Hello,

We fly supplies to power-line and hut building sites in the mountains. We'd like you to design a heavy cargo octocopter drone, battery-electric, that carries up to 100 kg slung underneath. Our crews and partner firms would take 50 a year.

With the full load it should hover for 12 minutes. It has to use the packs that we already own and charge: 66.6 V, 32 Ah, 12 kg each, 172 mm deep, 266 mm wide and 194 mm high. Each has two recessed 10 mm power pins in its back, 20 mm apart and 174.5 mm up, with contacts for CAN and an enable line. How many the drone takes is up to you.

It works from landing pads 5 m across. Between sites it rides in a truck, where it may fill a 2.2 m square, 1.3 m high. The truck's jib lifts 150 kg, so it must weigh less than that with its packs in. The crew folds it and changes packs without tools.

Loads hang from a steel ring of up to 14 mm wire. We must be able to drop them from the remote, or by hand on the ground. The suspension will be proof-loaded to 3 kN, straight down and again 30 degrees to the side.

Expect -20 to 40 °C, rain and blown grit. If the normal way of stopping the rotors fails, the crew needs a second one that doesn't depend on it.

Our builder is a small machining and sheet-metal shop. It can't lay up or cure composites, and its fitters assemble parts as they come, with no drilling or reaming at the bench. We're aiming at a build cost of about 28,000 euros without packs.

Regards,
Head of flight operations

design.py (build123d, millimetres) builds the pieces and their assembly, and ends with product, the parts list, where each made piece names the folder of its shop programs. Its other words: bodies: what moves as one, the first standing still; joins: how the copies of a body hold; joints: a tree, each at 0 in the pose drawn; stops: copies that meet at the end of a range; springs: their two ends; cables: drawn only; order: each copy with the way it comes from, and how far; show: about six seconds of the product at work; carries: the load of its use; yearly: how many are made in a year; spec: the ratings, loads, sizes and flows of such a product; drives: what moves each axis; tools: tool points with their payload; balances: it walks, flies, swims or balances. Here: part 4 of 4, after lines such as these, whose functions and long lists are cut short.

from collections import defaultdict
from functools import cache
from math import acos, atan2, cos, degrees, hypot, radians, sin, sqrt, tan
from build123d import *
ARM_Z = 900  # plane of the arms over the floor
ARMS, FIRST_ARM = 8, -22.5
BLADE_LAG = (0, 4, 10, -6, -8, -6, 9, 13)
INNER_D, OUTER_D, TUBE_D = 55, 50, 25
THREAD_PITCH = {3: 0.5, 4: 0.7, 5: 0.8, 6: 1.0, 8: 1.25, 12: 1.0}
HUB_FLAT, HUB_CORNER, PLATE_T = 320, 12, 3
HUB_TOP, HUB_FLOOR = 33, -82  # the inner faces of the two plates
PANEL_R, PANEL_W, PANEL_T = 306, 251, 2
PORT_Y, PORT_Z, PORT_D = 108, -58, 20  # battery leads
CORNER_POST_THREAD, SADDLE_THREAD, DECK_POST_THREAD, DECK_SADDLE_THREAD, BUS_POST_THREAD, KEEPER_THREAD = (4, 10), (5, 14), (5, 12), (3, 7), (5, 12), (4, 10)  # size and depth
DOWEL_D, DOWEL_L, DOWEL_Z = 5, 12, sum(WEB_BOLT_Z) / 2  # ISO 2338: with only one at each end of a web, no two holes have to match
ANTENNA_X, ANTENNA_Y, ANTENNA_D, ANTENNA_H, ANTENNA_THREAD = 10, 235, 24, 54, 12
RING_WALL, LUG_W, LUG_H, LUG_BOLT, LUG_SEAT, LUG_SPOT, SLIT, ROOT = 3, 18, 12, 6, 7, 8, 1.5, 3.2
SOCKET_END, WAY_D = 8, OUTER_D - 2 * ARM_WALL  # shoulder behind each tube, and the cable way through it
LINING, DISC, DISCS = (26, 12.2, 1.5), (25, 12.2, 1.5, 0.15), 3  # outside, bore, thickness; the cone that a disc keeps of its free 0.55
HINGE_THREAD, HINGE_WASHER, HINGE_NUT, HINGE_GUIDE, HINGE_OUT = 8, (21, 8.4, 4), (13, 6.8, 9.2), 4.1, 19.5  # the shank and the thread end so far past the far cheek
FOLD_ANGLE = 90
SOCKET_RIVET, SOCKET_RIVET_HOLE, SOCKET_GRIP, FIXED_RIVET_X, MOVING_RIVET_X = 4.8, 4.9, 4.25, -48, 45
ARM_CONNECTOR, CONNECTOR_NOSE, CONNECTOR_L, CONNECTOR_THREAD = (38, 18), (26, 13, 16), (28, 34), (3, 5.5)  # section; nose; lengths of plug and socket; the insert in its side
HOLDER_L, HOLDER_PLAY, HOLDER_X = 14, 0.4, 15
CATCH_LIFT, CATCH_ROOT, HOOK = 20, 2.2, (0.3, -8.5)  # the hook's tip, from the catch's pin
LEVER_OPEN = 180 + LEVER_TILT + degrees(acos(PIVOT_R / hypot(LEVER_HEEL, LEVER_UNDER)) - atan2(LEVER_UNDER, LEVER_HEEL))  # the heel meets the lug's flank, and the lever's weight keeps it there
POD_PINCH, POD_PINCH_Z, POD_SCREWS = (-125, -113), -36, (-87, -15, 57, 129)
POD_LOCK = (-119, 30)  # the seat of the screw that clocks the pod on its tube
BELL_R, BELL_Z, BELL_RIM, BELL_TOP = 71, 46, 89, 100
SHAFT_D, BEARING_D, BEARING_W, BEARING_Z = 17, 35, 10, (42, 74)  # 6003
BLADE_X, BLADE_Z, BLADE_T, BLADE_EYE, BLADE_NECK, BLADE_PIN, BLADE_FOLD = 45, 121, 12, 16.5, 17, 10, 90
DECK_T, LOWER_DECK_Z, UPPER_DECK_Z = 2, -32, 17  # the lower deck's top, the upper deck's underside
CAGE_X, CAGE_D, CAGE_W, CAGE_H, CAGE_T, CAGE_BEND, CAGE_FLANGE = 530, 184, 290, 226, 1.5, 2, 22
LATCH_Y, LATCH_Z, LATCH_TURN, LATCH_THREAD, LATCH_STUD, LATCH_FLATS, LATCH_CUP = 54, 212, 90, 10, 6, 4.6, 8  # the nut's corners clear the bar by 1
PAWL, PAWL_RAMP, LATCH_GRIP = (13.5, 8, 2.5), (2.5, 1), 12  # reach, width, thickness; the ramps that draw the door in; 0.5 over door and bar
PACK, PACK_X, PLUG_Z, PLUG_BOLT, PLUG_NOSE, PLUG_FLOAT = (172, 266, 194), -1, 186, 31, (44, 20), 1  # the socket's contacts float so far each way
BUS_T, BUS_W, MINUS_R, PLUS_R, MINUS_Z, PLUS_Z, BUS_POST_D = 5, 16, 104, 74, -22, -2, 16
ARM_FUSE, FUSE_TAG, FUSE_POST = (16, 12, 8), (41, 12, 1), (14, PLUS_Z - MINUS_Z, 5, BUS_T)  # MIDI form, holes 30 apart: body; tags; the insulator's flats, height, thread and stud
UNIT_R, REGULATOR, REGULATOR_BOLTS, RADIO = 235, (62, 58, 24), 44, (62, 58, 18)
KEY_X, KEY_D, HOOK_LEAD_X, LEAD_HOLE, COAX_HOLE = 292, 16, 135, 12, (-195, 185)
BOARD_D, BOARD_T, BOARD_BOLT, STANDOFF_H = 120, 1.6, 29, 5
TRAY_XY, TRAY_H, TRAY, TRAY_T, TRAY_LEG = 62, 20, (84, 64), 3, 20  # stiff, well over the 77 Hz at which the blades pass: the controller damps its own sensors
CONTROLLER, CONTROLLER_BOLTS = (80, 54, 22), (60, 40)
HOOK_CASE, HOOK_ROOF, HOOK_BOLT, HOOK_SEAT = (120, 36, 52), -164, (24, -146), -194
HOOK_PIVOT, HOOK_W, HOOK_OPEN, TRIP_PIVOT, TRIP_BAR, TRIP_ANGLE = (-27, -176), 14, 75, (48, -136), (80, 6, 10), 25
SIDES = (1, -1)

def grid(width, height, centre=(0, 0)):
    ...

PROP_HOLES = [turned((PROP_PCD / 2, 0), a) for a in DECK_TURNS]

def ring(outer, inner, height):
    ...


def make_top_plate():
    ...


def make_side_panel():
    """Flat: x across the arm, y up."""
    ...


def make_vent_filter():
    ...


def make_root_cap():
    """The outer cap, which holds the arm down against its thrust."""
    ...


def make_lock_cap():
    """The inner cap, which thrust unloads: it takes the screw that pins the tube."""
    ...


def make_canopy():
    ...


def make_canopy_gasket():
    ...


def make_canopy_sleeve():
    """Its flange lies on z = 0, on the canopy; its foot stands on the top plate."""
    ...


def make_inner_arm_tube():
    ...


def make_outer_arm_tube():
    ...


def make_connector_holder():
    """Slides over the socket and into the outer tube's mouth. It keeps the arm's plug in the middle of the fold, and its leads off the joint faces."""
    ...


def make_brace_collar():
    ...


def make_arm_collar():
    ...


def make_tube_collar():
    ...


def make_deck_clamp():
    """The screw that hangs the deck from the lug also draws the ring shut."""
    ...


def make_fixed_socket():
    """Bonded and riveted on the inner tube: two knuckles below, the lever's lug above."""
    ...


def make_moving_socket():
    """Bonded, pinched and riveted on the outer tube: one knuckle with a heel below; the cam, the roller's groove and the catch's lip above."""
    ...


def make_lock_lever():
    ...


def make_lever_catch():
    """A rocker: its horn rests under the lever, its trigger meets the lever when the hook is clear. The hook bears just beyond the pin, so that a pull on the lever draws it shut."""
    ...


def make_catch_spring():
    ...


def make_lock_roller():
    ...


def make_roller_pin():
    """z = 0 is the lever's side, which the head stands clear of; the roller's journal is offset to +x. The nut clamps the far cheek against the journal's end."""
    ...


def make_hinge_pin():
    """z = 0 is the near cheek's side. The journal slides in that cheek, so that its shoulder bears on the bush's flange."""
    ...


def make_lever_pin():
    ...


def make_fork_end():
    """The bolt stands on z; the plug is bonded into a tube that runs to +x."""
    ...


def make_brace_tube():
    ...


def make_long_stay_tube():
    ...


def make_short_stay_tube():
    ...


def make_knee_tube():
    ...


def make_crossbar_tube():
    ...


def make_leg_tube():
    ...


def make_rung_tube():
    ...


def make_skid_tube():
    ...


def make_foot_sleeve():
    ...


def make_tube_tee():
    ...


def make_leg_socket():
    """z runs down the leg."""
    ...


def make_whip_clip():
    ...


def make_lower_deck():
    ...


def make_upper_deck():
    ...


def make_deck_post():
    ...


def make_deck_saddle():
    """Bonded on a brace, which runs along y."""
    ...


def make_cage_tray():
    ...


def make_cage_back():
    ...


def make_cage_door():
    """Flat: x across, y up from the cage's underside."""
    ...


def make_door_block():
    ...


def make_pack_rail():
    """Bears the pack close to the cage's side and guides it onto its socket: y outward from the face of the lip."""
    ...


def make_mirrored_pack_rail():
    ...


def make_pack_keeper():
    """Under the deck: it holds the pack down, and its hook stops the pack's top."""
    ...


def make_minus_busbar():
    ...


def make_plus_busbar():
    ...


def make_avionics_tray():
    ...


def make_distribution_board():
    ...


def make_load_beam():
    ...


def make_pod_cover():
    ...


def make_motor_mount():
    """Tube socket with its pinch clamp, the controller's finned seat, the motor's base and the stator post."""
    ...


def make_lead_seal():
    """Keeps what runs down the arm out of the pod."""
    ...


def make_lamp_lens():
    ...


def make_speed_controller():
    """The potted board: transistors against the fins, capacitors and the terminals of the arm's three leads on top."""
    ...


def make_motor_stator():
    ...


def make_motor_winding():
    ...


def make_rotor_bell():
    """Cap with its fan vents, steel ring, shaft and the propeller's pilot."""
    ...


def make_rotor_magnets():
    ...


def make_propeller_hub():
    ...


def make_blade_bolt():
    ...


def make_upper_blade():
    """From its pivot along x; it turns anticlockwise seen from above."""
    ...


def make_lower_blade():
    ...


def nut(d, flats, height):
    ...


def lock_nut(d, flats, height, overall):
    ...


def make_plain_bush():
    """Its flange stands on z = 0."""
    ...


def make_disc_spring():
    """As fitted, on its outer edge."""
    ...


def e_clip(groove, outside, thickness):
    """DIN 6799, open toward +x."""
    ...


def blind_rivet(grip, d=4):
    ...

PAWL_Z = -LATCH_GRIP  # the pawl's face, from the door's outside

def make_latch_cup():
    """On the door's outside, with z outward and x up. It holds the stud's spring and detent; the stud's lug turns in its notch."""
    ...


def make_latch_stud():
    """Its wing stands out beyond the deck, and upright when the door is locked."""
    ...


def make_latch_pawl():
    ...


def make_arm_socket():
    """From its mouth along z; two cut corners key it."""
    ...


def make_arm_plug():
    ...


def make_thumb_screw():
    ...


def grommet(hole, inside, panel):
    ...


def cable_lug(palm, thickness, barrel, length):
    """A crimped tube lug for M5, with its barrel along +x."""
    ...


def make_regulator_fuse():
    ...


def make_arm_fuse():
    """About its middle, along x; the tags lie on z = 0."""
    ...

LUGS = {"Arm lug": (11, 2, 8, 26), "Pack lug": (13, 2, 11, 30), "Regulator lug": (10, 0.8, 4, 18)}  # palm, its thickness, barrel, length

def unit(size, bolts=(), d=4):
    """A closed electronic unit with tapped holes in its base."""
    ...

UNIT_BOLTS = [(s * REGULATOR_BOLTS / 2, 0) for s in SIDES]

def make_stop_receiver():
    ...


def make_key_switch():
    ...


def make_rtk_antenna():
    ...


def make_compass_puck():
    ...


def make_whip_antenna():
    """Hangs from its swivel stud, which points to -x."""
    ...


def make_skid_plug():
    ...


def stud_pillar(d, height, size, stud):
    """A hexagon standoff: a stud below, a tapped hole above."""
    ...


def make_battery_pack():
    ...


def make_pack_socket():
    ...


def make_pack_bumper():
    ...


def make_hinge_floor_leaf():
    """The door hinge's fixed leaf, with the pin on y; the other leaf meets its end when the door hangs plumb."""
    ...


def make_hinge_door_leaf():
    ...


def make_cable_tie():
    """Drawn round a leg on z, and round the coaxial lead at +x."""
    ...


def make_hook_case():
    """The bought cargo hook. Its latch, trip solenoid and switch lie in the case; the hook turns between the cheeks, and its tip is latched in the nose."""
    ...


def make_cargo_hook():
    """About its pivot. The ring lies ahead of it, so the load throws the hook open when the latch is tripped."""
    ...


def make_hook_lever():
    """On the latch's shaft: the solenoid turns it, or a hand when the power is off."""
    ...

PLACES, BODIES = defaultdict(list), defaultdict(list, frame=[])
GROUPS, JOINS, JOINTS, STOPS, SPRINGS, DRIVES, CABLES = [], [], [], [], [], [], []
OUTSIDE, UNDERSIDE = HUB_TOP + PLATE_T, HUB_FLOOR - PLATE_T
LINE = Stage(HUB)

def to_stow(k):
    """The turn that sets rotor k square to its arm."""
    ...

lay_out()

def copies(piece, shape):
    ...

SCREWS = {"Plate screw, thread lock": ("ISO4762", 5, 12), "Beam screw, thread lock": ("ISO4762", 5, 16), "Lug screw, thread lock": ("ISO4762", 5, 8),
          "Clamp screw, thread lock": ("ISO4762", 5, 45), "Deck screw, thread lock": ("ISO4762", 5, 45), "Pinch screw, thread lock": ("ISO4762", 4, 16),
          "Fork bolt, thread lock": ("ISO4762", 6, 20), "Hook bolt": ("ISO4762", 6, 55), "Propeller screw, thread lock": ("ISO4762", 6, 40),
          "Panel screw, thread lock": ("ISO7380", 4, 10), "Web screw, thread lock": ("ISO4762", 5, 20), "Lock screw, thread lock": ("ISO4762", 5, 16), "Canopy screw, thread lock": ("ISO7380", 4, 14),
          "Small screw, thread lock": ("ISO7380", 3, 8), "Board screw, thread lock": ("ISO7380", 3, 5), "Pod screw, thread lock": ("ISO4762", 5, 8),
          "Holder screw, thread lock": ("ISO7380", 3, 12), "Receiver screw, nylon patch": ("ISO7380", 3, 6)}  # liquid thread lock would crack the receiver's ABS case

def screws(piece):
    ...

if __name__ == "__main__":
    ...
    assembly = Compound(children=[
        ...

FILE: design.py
        *copies("Radio link", unit(RADIO, UNIT_BOLTS)),  # Radio link
        *screws("Panel screw, thread lock"),  # Panel screw, thread lock
        *copies("Arming key switch", make_key_switch()),  # Arming key switch
        *copies("Key switch nut", nut(KEY_D, 19, 3)),  # Key switch nut
        *copies("Lead grommet", grommet(LEAD_HOLE, 8, PLATE_T)),  # Lead grommet
        *copies("Hook case", make_hook_case()),  # Hook case
        *copies("Cargo hook", make_cargo_hook()),  # Cargo hook
        *copies("Hook lever", make_hook_lever()),  # Hook lever
        *copies("Load beam", make_load_beam()),  # Load beam
        *screws("Hook bolt"),  # Hook bolt
        *copies("Hook nut", lock_nut(6, 10, 5.2, 7)),  # Hook nut
        *screws("Beam screw, thread lock"),  # Beam screw, thread lock
        *copies("Leg socket", make_leg_socket()),  # Leg socket
        *copies("Side panel", make_side_panel()),  # Side panel
        *copies("Vent filter", make_vent_filter()),  # Vent filter
        *copies("Port grommet", grommet(PORT_D, 15, PANEL_T)),  # Port grommet
        *copies("Inner arm tube", make_inner_arm_tube()),  # Inner arm tube
        *copies("Fixed socket", make_fixed_socket()),  # Fixed socket
        *copies("Socket rivet", blind_rivet(SOCKET_GRIP, SOCKET_RIVET)),  # Socket rivet
        *copies("Brace collar", make_brace_collar()),  # Brace collar
        *screws("Pinch screw, thread lock"),  # Pinch screw, thread lock
        *copies("Deck clamp", make_deck_clamp()),  # Deck clamp
        *copies("Root cap", make_root_cap()),  # Root cap
        *copies("Lock cap", make_lock_cap()),  # Lock cap
        *screws("Clamp screw, thread lock"),  # Clamp screw, thread lock
        *screws("Lock screw, thread lock"),  # Lock screw, thread lock
        *copies("Arm collar", make_arm_collar()),  # Arm collar
        *copies("Minus busbar", make_minus_busbar()),  # Minus busbar
        *copies("Arm lug", cable_lug(*LUGS["Arm lug"])),  # Arm lug
        *copies("Pack lug", cable_lug(*LUGS["Pack lug"])),  # Pack lug
        *copies("Regulator lug", cable_lug(*LUGS["Regulator lug"])),  # Regulator lug
        *copies("Regulator fuse", make_regulator_fuse()),  # Regulator fuse
        *screws("Lug screw, thread lock"),  # Lug screw, thread lock
        *copies("Plus busbar", make_plus_busbar()),  # Plus busbar
        *copies("Fuse post", stud_pillar(*FUSE_POST)),  # Fuse post
        *copies("Arm fuse", make_arm_fuse()),  # Arm fuse
        *copies("Top plate", make_top_plate()),  # Top plate
        *copies("Brace tube", make_brace_tube()),  # Brace tube
        *copies("Fork end", make_fork_end()),  # Fork end
        *screws("Fork bolt, thread lock"),  # Fork bolt, thread lock
        *copies("Deck saddle", make_deck_saddle()),  # Deck saddle
        *copies("Cage tray", make_cage_tray()),  # Cage tray
        *copies("Cage back", make_cage_back()),  # Cage back
        *copies("Back rivet", blind_rivet(2 * CAGE_T)),  # Back rivet
        *copies("Pack socket", make_pack_socket()),  # Pack socket
        *copies("Pack rail", make_pack_rail()),  # Pack rail
        *copies("Mirrored pack rail", make_mirrored_pack_rail()),  # Mirrored pack rail
        *copies("Pack keeper", make_pack_keeper()),  # Pack keeper
        *copies("Lower deck", make_lower_deck()),  # Lower deck
        *copies("Cage rivet", blind_rivet(CAGE_T + DECK_T)),  # Cage rivet
        *copies("Door block", make_door_block()),  # Door block
        *copies("Deck post", make_deck_post()),  # Deck post
        *screws("Deck screw, thread lock"),  # Deck screw, thread lock
        *copies("Upper deck", make_upper_deck()),  # Upper deck
        *screws("Small screw, thread lock"),  # Small screw, thread lock
        *copies("Thumb screw", make_thumb_screw()),  # Thumb screw
        *copies("Long stay tube", make_long_stay_tube()),  # Long stay tube
        *copies("Tube collar", make_tube_collar()),  # Tube collar
        *copies("Short stay tube", make_short_stay_tube()),  # Short stay tube
        *copies("Knee tube", make_knee_tube()),  # Knee tube
        *copies("Crossbar tube", make_crossbar_tube()),  # Crossbar tube
        *copies("Skid tube", make_skid_tube()),  # Skid tube
        *copies("Tube tee", make_tube_tee()),  # Tube tee
        *copies("Foot sleeve", make_foot_sleeve()),  # Foot sleeve
        *copies("Skid plug", make_skid_plug()),  # Skid plug
        *copies("Leg tube", make_leg_tube()),  # Leg tube
        *copies("Rung tube", make_rung_tube()),  # Rung tube
        *copies("Whip clip", make_whip_clip()),  # Whip clip
        *copies("Whip antenna", make_whip_antenna()),  # Whip antenna
        *copies("Cable tie", make_cable_tie()),  # Cable tie
        *copies("Moving socket", make_moving_socket()),  # Moving socket
        *copies("Plain bush", make_plain_bush()),  # Plain bush
        *copies("Brake lining", ring(*LINING)),  # Brake lining
        *copies("Outer arm tube", make_outer_arm_tube()),  # Outer arm tube
        *copies("Connector holder", make_connector_holder()),  # Connector holder
        *copies("Arm socket", make_arm_socket()),  # Arm socket
        *screws("Holder screw, thread lock"),  # Holder screw, thread lock
        *screws("Receiver screw, nylon patch"),  # Receiver screw, nylon patch
        *copies("Arm plug", make_arm_plug()),  # Arm plug
        *copies("Motor mount", make_motor_mount()),  # Motor mount
        *copies("Motor stator", make_motor_stator()),  # Motor stator
        *copies("Bearing outer ring", ring(BEARING_D, 22.9, BEARING_W)),  # Bearing outer ring
        *copies("Speed controller", make_speed_controller()),  # Speed controller
        *copies("Motor winding", make_motor_winding()),  # Motor winding
        *copies("Pod cover", make_pod_cover()),  # Pod cover
        *copies("Lamp lens", make_lamp_lens()),  # Lamp lens
        *copies("Lead seal", make_lead_seal()),  # Lead seal
        *copies("Rotor bell", make_rotor_bell()),  # Rotor bell
        *copies("Shaft retainer", ring(22, SHAFT_D, 5)),  # Shaft retainer
        *copies("Bearing inner ring", ring(22.8, SHAFT_D, BEARING_W)),  # Bearing inner ring
        *copies("Rotor magnets", make_rotor_magnets()),  # Rotor magnets
        *screws("Pod screw, thread lock"),  # Pod screw, thread lock
        *copies("Hinge pin", make_hinge_pin()),  # Hinge pin
        *copies("Disc spring", make_disc_spring()),  # Disc spring
        *copies("Hinge washer", ring(*HINGE_WASHER)),  # Hinge washer
        *copies("Hinge nut", lock_nut(HINGE_THREAD, *HINGE_NUT)),  # Hinge nut
        *copies("Lock lever", make_lock_lever()),  # Lock lever
        *copies("Lock roller", make_lock_roller()),  # Lock roller
        *copies("Roller pin", make_roller_pin()),  # Roller pin
        *copies("Roller nut", lock_nut(5, 8, 4.7, 6.2)),  # Roller nut
        *copies("Catch spring", make_catch_spring()),  # Catch spring
        *copies("Lever catch", make_lever_catch()),  # Lever catch
        *copies("Lever pin", make_lever_pin()),  # Lever pin
        *copies("Lever clip", e_clip(3.2, 7, 0.6)),  # Lever clip
        *copies("Board standoff", stud_pillar(5.5, STANDOFF_H, 3, 6)),  # Board standoff
        *copies("Distribution board", make_distribution_board()),  # Distribution board
        *screws("Board screw, thread lock"),  # Board screw, thread lock
        *copies("Tray standoff", stud_pillar(5.5, TRAY_H, 3, 6)),  # Tray standoff
        *copies("Avionics tray", make_avionics_tray()),  # Avionics tray
        *copies("Flight controller", unit(CONTROLLER, grid(*CONTROLLER_BOLTS), 3)),  # Flight controller
        *copies("Stop receiver", make_stop_receiver()),  # Stop receiver
        *copies("Canopy gasket", make_canopy_gasket()),  # Canopy gasket
        *copies("Canopy", make_canopy()),  # Canopy
        *copies("RTK antenna", make_rtk_antenna()),  # RTK antenna
        *copies("Antenna nut", nut(ANTENNA_THREAD, 15, 3)),  # Antenna nut
        *copies("Compass puck", make_compass_puck()),  # Compass puck
        *copies("Canopy sleeve", make_canopy_sleeve()),  # Canopy sleeve
        *screws("Canopy screw, thread lock"),  # Canopy screw, thread lock
        *copies("Propeller hub", make_propeller_hub()),  # Propeller hub
        *copies("Upper propeller blade", make_upper_blade()),  # Upper propeller blade
        *copies("Blade washer", ring(30, BLADE_PIN, 1)),  # Blade washer
        *copies("Blade bolt", make_blade_bolt()),  # Blade bolt
        *screws("Propeller screw, thread lock"),  # Propeller screw, thread lock
        *copies("Lower propeller blade", make_lower_blade()),  # Lower propeller blade
        *copies("Battery pack", make_battery_pack()),  # Battery pack
        *copies("Cage door", make_cage_door()),  # Cage door
        *copies("Pack bumper", make_pack_bumper()),  # Pack bumper
        *copies("Latch cup", make_latch_cup()),  # Latch cup
        *copies("Latch stud", make_latch_stud()),  # Latch stud
        *copies("Latch nut", nut(LATCH_THREAD, 12, 2.5)),  # Latch nut
        *copies("Latch pawl", make_latch_pawl()),  # Latch pawl
        *copies("Hinge door leaf", make_hinge_door_leaf()),  # Hinge door leaf
        *copies("Hinge floor leaf", make_hinge_floor_leaf()),  # Hinge floor leaf
    ])


def made(names, material, finish):
    return {name: {"folder": name.lower().replace(" ", "_"), "material": material, "finish": finish} for name in names}


def bought(name, material, finish, grams, **words):
    return {"bought": name, "material": material, "finish": finish, "grams": grams, **words}


def thread(male, d, start, end, pitch=None):
    return {"male": male, "d": d, "pitch": pitch or THREAD_PITCH[d], "from": list(start), "to": list(end)}


def tapped_base(bolts, d):
    return [thread(False, d, (x, y, 0), (x, y, 8)) for x, y in bolts]


def insulator(height, grams):
    size, depth = BUS_POST_THREAD
    return bought(f"standoff insulator {BUS_POST_D} x {height}, with M{size} brass inserts", "PBT-GF30 V0", "dark red plastic", grams,
                  threads=[thread(False, size, (0, 0, 0), (0, 0, depth)), thread(False, size, (0, 0, height), (0, 0, height - depth))])


CARBON, ANODISED, BLACK = "#202124 paint", "#1d1e21 anodised", "#1b1c1f plastic"
DRIVE = "X13 integrated drive: sensorless brushless outrunner motor 130 x 30, 45 KV, with 18S 200 A speed controller, IPX6, for a 50 tube"
PROPELLER = "folding propeller 56 x 20 inch, two blades"
HOOK_UNIT = "electric cargo hook, 150 kg working load, 4.5 kN at release, self-locking latch, rotary trip solenoid 12 V 0.9 A 0.4 N m, hand lever and position switch, IP65"
DOOR_HINGE, DOOR_LATCH = "flap hinge 68 x 60 x 2, opens 180 degrees", "captive quarter-turn wing latch M10, with spring detent and ramped pawl, grip 12"
CONNECTOR = "keyed and latched power connector, two 8 mm poles 100 V 160 A (300 A briefly) and signal pins, for 8 AWG, with an M3 fixing insert"
ROTORS = [f"rotor {k + 1}" for k in range(ARMS)]

product = {
    "name": "Heavy cargo octocopter drone",
    "yearly": 50,
    "pieces": {
        **made(["Bottom plate", "Top plate", "Lower deck", "Inner arm tube", "Outer arm tube", "Brace tube", "Long stay tube", "Short stay tube", "Knee tube", "Crossbar tube", "Leg tube", "Rung tube",
                "Skid tube", "Avionics tray"], "aluminium 7075-T6", CARBON),
        **made(["Side panel"], "phenolic laminate", BLACK),
        **made(["Upper deck"], "phenolic laminate", "#34353a plastic"),
        **made(["Root saddle", "Root web", "Root cap", "Lock cap", "Fixed socket", "Moving socket", "Lock lever", "Lever catch"], "aluminium 7075-T6", ANODISED),
        **made(["Brace collar", "Arm collar", "Tube collar", "Deck clamp", "Fork end", "Tube tee", "Leg socket", "Deck saddle", "Deck post", "Door block", "Canopy sleeve"], "aluminium 6061-T6", ANODISED),
        **made(["Corner post"], "aluminium 6061-T6", "#33191a anodised"),
        **made(["Cage tray", "Cage back", "Cage door", "Load beam"], "aluminium 5052-H32", CARBON),
        **made(["Hinge pin", "Lever pin", "Roller pin"], "alloy steel 42CrMo4", "nickel"),  # bar as sold, tempered to 30 HRC
        **made(["Lock roller"], "stainless steel 303", "stainless steel"),
        **made(["Catch spring"], "stainless steel 304", "stainless steel"),
        **made(["Minus busbar", "Plus busbar"], "copper", "tin"),
        **made(["Pack rail", "Mirrored pack rail", "Pack keeper"], "acetal (POM)", BLACK),
        **made(["Canopy"], "ABS", "#8b9bb6 paint"),
        **made(["Canopy gasket", "Vent filter", "Foot sleeve"], "foam", "black foam"),
        **made(["Whip clip", "Connector holder"], "PA12", BLACK),
        **made(["Distribution board"], "FR4", "green plastic"),
        "Motor mount": bought(DRIVE, "aluminium", ANODISED, 720, threads=[thread(False, 5, (x, -SLIT / 2, POD_PINCH_Z), (x, -14, POD_PINCH_Z)) for x in POD_PINCH]
                              + [thread(False, 5, (*POD_LOCK, 0), (POD_LOCK[0], OUTER_D / 2, 0))]),
        "Motor stator": bought(DRIVE, "electrical steel", "steel", 900),
        "Motor winding": bought(DRIVE, "copper", "copper", 520),
        "Pod cover": bought(DRIVE, "PA6-GF30", BLACK, 320),
        "Speed controller": bought(DRIVE, "FR4", "dark green plastic", 190),
        "Lamp lens": bought(DRIVE, "PC", "white plastic", 8),
        "Lead seal": bought(DRIVE, "rubber EPDM", "black rubber", 5),
        "Rotor bell": bought(DRIVE, "aluminium", ANODISED, 490, threads=[thread(False, 6, (x, y, BELL_TOP), (x, y, BELL_TOP - 14)) for x, y in PROP_HOLES]),
        "Rotor magnets": bought(DRIVE, "neodymium", "nickel", 200),
        "Shaft retainer": bought(DRIVE, "steel", "steel", 6),
        "Bearing outer ring": bought(DRIVE, "bearing steel 100Cr6", "steel", 27),
        "Bearing inner ring": bought(DRIVE, "bearing steel 100Cr6", "steel", 12),
        "Propeller hub": bought(PROPELLER, "aluminium", ANODISED, 190),
        "Upper propeller blade": bought(PROPELLER, "carbon-filled PA6", "#45484f plastic", 260),
        "Lower propeller blade": bought(PROPELLER, "carbon-filled PA6", "#45484f plastic", 260),
        "Blade washer": bought(PROPELLER, "PTFE", BLACK, 1),
        "Blade bolt": bought(PROPELLER, "steel", "blackened steel", 25),
        "Battery pack": bought("smart lithium battery pack 18S 66.6 V 32 Ah, with BMS protection (short-circuit delay 20 ms), output switch on an enable line and CAN, thermistor and recessed blind-mate plug", "lithium polymer", "#2b2c30 plastic", 12000),
        "Pack socket": bought("floating blind-mate anti-spark battery socket 400 A (600 A briefly), finger-safe IP2X female contacts, with 400 A fuse, covered bolt terminals, and enable and CAN contacts", "PA6-GF30 V0", BLACK, 150,
                              threads=[thread(False, 4, (0, s * PLUG_BOLT, 0), (-10, s * PLUG_BOLT, 0)) for s in SIDES]),
        "Latch cup": bought(DOOR_LATCH, "zinc", "black paint", 7, threads=[thread(True, LATCH_THREAD, (0, 0, 0), (0, 0, -6), 0.75)]),
        "Latch stud": bought(DOOR_LATCH, "zinc", "black paint", 16, threads=[thread(False, 3, (0, 0, PAWL_Z - PAWL[2] + 0.1), (0, 0, PAWL_Z - PAWL[2] + 10))]),
        "Latch nut": bought("panel nut M10 x 0.75", "brass", "nickel", 1, threads=[thread(False, LATCH_THREAD, (0, 0, 0), (0, 0, 2.5), 0.75)]),
        "Latch pawl": bought(DOOR_LATCH, "stainless steel 304", "stainless steel", 2),
        "Pack bumper": bought("self-adhesive rubber bumper, tapered square 20.6 x 7.6", "rubber", "black rubber", 3),
        "Hinge floor leaf": bought(DOOR_HINGE, "aluminium", "#2c2d33 paint", 18),
        "Hinge door leaf": bought(DOOR_HINGE, "aluminium", "#2c2d33 paint", 12),
        "Hook case": bought(HOOK_UNIT, "aluminium", ANODISED, 430),
        "Cargo hook": bought(HOOK_UNIT, "stainless steel 420", "blackened steel", 150),
        "Hook lever": bought(HOOK_UNIT, "aluminium", ANODISED, 18),
        "Arm socket": bought(CONNECTOR, "PA6-GF30 V0", BLACK, 24, threads=[thread(False, CONNECTOR_THREAD[0], *[(ARM_CONNECTOR[0] / 2 - x, 0, HOLDER_X - SOCKET_END) for x in (0, CONNECTOR_THREAD[1])])]),
        "Arm plug": bought(CONNECTOR, "PA6-GF30 V0", BLACK, 24),
        "Regulator": bought("DC-DC converter 30-100 V to 12 V 5 A, potted, with input fuse", "aluminium", ANODISED, 130, threads=tapped_base(UNIT_BOLTS, 4)),
        "Radio link": bought("1.4 GHz control and telemetry radio module 12 V 6 W, serial port, two antenna ports", "aluminium", ANODISED, 90, threads=tapped_base(UNIT_BOLTS, 4)),
        "Regulator fuse": bought("in-line fuse holder on an M5 ring terminal, with 5 A 125 V DC fuse", "PA6 V0", BLACK, 8),
        "Arm fuse": bought("bolt-down fuse, MIDI form, 125 A 125 V DC, breaks 10 kA, M5 tags 30 apart", "PBT-GF30 V0", BLACK, 5),
        "Fuse post": bought("male-female standoff insulator 14 x 20, 600 V, with M5 brass stud and insert", "PBT-GF30 V0", "dark red plastic", 9,
                            threads=[thread(True, 5, (0, 0, 0), (0, 0, -FUSE_POST[3])), thread(False, 5, (0, 0, FUSE_POST[1]), (0, 0, FUSE_POST[1] - 8))]),
        "Stop receiver": bought("flight termination receiver 868 MHz, self-powered, with built-in antenna and latching relay 1 NO + 1 NC", "ABS", "#3b3f46 plastic", 35),
        "Flight controller": bought("flight controller 5 V 4 W, with two power inputs, triple IMU on its own isolator, barometer, dual RTK receiver and recorder", "aluminium", "#3b3f46 paint", 140, threads=tapped_base(grid(*CONTROLLER_BOLTS), 3)),
        "RTK antenna": bought("helical RTK antenna, M12 bulkhead with sealing ring", "ASA", BLACK, 30, threads=[thread(True, ANTENNA_THREAD, (0, 0, 0), (0, 0, -10))]),
        "Antenna nut": bought("panel nut M12 x 1", "brass", "nickel", 2, threads=[thread(False, ANTENNA_THREAD, (0, 0, 0), (0, 0, 3))]),
        "Compass puck": bought("GNSS and compass sensor puck 55, self-adhesive", "ASA", "white plastic", 30),
        "Whip antenna": bought("1.4 GHz whip antenna with swivel stud", "TPU", BLACK, 12),
        "Arming key switch": bought("panel key switch 16 mm, 2 positions, 2 NO, gold contacts, 24 V 0.1 A, IP67", "zinc", "nickel", 25, threads=[thread(True, KEY_D, (0, 0, 0), (0, 0, -14), 1)]),
        "Key switch nut": bought("panel nut M16 x 1", "brass", "nickel", 2.8, threads=[thread(False, KEY_D, (0, 0, 0), (0, 0, 3), 1)]),
        "Short bus post": insulator(MINUS_Z - HUB_FLOOR, 24),
        "Long bus post": insulator(PLUS_Z - HUB_FLOOR, 30),
        "Cable tie": bought("cable tie 3.6 x 140, nylon, 180 N", "PA6", BLACK, 0.7, flexible=True),
        "Arm lug": bought("crimp tube lug 10 mm2, M5", "copper", "tin", 4),
        "Pack lug": bought("crimp tube lug 25 mm2, M5", "copper", "tin", 9),
        "Regulator lug": bought("crimp ring terminal 1.5 mm2, M5", "copper", "tin", 1.7),
        "Port grommet": bought("rubber grommet for a 20 mm hole, 20 x 15, 2 mm panel", "rubber", "black rubber", 2, flexible=True),
        "Lead grommet": bought("rubber grommet for a 12 mm hole, 12 x 8, 3 mm panel", "rubber", "black rubber", 1, flexible=True),
        "Tray standoff": bought("male-female hexagon standoff M3 x 20 + 6", "brass", "nickel", 4.2, threads=[thread(True, 3, (0, 0, 0), (0, 0, -6)), thread(False, 3, (0, 0, TRAY_H), (0, 0, TRAY_H - 8))]),
        "Board standoff": bought("male-female hexagon standoff M3 x 5 + 6", "brass", "nickel", 1.2, threads=[thread(True, 3, (0, 0, 0), (0, 0, -6)), thread(False, 3, (0, 0, STANDOFF_H), (0, 0, 0.5))]),
        "Skid plug": bought("tube end plug for round tube 25 x 2, wide head", "ABS", BLACK, 5),
        "Plain bush": bought("flanged wrapped composite bush 12 x 14 x 17, flange 20 x 1", "steel and PTFE", "steel", 6.4),
        "Brake lining": bought("friction washer 26 x 12.2 x 1.5, moulded lining for torque hinges, friction 0.38, to 30 MPa", "bakelite", "#3a332d plastic", 1),
        "Disc spring": bought("stainless disc spring DIN 2093 A, 25 x 12.2 x 1.5, 2.05 high, 2700 N", "stainless spring steel 301", "stainless steel", 4.4),
        "Thumb screw": bought("knurled thumb screw M5 x 10, with collar, head 20 x 11.5, with locking patch", "stainless steel 303", "stainless steel", 15, threads=[thread(True, 5, (0, 0, 0), (0, 0, -10))]),
        "Cage rivet": bought("black blind rivet ISO 15977, 4 x 8", "aluminium", ANODISED, 0.6, set=True),
        "Back rivet": bought("black blind rivet ISO 15977, 4 x 6", "aluminium", ANODISED, 0.55, set=True),
        "Socket rivet": bought("black stainless blind rivet ISO 15983, 4.8 x 10", "stainless steel 304", "blackened steel", 2, set=True),
        "Web dowel": {"bought": f"ISO2338 {DOWEL_D}x{DOWEL_L}", "finish": "stainless steel"},

        "Hinge washer": bought("heavy washer DIN 7349 M8, 8.4 x 21 x 4", "stainless steel 304", "stainless steel", 9),
        "Hinge nut": {"bought": f"ISO7040 M{HINGE_THREAD}", "finish": "stainless steel"},
        "Lever clip": {"bought": "DIN6799 3.2", "finish": "stainless steel"},
        "Hook nut": {"bought": "ISO7040 M6", "finish": "stainless steel"},
        "Roller nut": {"bought": "ISO7040 M5", "finish": "stainless steel"},
        **{name: {"bought": f"{standard} M{d}x{length}", "finish": "stainless steel"} for name, (standard, d, length) in SCREWS.items()},
    },
    "bodies": {**BODIES, "frame": ["Bottom plate-1"]},
    "joins": JOINS,
    "joints": JOINTS,
    "stops": STOPS,
    "springs": SPRINGS,
    "drives": DRIVES,
    "tools": [{"on": "Cargo hook-1", "at": [0, 0, ARM_Z + UNDERSIDE + HOOK_SEAT], "payload_kg": 100}],
    "carries": [{"on": ["Cargo hook-1"], "newtons": 981}],
    "balances": True,
    # Rails. 66.6 V: four packs, each through its own output switch, its socket with a 400 A fuse and two 25 mm2 leads to the ring busbars; 1400 A at the drives' peak, 350 A a pack.
    # Loaded hover takes 435 A and 18 N m a rotor at the 216 kg of the carbon craft; 475 A and 19 N m at the 230 kg that it weighs in aluminium, cables and all.
    # Two avionics channels each have a 5 A fuse on the plus busbar, a regulator (12 V 5 A), a converter on the distribution board (5 V 2 A)
    # and a lead to one of the flight controller's two power inputs; either keeps it alive. 5 V goes nowhere else.
    # Each motor: its own speed controller in the pod, on two 8 AWG silicone leads and a twisted throttle pair from the board, through a keyed 160 A plug in the fold:
    # 60 A in hover, 100 A with one drive out, 175 A at its peak. Its 125 A fuse clears a short in 3 ms, before a pack's fuse or its cut-off (20 ms) stirs.
    # It has no brake or encoder. The lamps are fed inside the pods.
    # Radio and cargo hook each draw 12 V from both channels, through a fuse and a diode from each, so that neither is lost with a regulator.
    # Cargo hook: its solenoid on the board's current-limited bridge, 12 V 0.9 A; its switch is a dry contact.
    # Radio: a serial lead of its own to the flight controller, two coaxial leads to the whips.
    # Flight controller: a 15-core lead to the board; RTK antennas and puck plug into it. CAN joins only it and the four packs: 250 kbit/s, leads of 0.5 m, 120 ohm at both ends.
    # Key: its first pole closes the packs' enable line, so that busbars and drives are dead while it is off; a pack holds its switch on while it gives over 5 A.
    # The second pole is the controller's safety input, which it reads only on the ground. The crew turns the key, steps clear and arms by radio.
    # Stop, first way: the guarded button on the remote; the controller cuts all throttles and opens the packs' switches over CAN.
    # Stop, second way: the stop receiver, with its own transmitter and supply and a 4-core lead to the board. Its NO contact grounds all eight throttle lines through diodes,
    # whatever the controller does; its NC contact opens the enable line, so that the packs switch off as the current dies. With its lead off, the packs do not start.
    "cables": CABLES,
    "order": GROUPS + LINE.steps,
    "show": [
        {"move": {**{name: 1440 for name in ROTORS}, "hook trip": TRIP_ANGLE}, "seconds": 2, "steady": True},
        {"move": {**{name: 2520 + to_stow(k) for k, name in enumerate(ROTORS)}, "cargo release": HOOK_OPEN}, "seconds": 1.5, "steady": True},
        {"move": {name: value for k in range(1, ARMS + 1) for name, value in ((f"blade {k}a", BLADE_FOLD), (f"blade {k}b", -BLADE_FOLD - BLADE_LAG[k - 1]), (f"lever catch {k}", CATCH_LIFT))}, "seconds": 1},
        {"move": {f"lock lever {k}": LEVER_OPEN for k in range(1, ARMS + 1)}, "seconds": 0.5},
        {"move": {f"arm fold {k}": FOLD_ANGLE for k in range(1, ARMS + 1)}, "seconds": 1.5},
    ],
    "spec": {
        "grams": 116000,
        "volts": 66.6, "watts": 32000, "run_hours": 0.2, "use": "vehicle, outdoor", "celsius": [-20, 40], "rpm": 1650,
        "loads": [{"on": "Cargo hook-1", "newtons": 3000, "way": way} for way in ([0, 0, -1], [0, 0.5, -0.866])],  # plumb, and swung 30 degrees to the side
    },
}
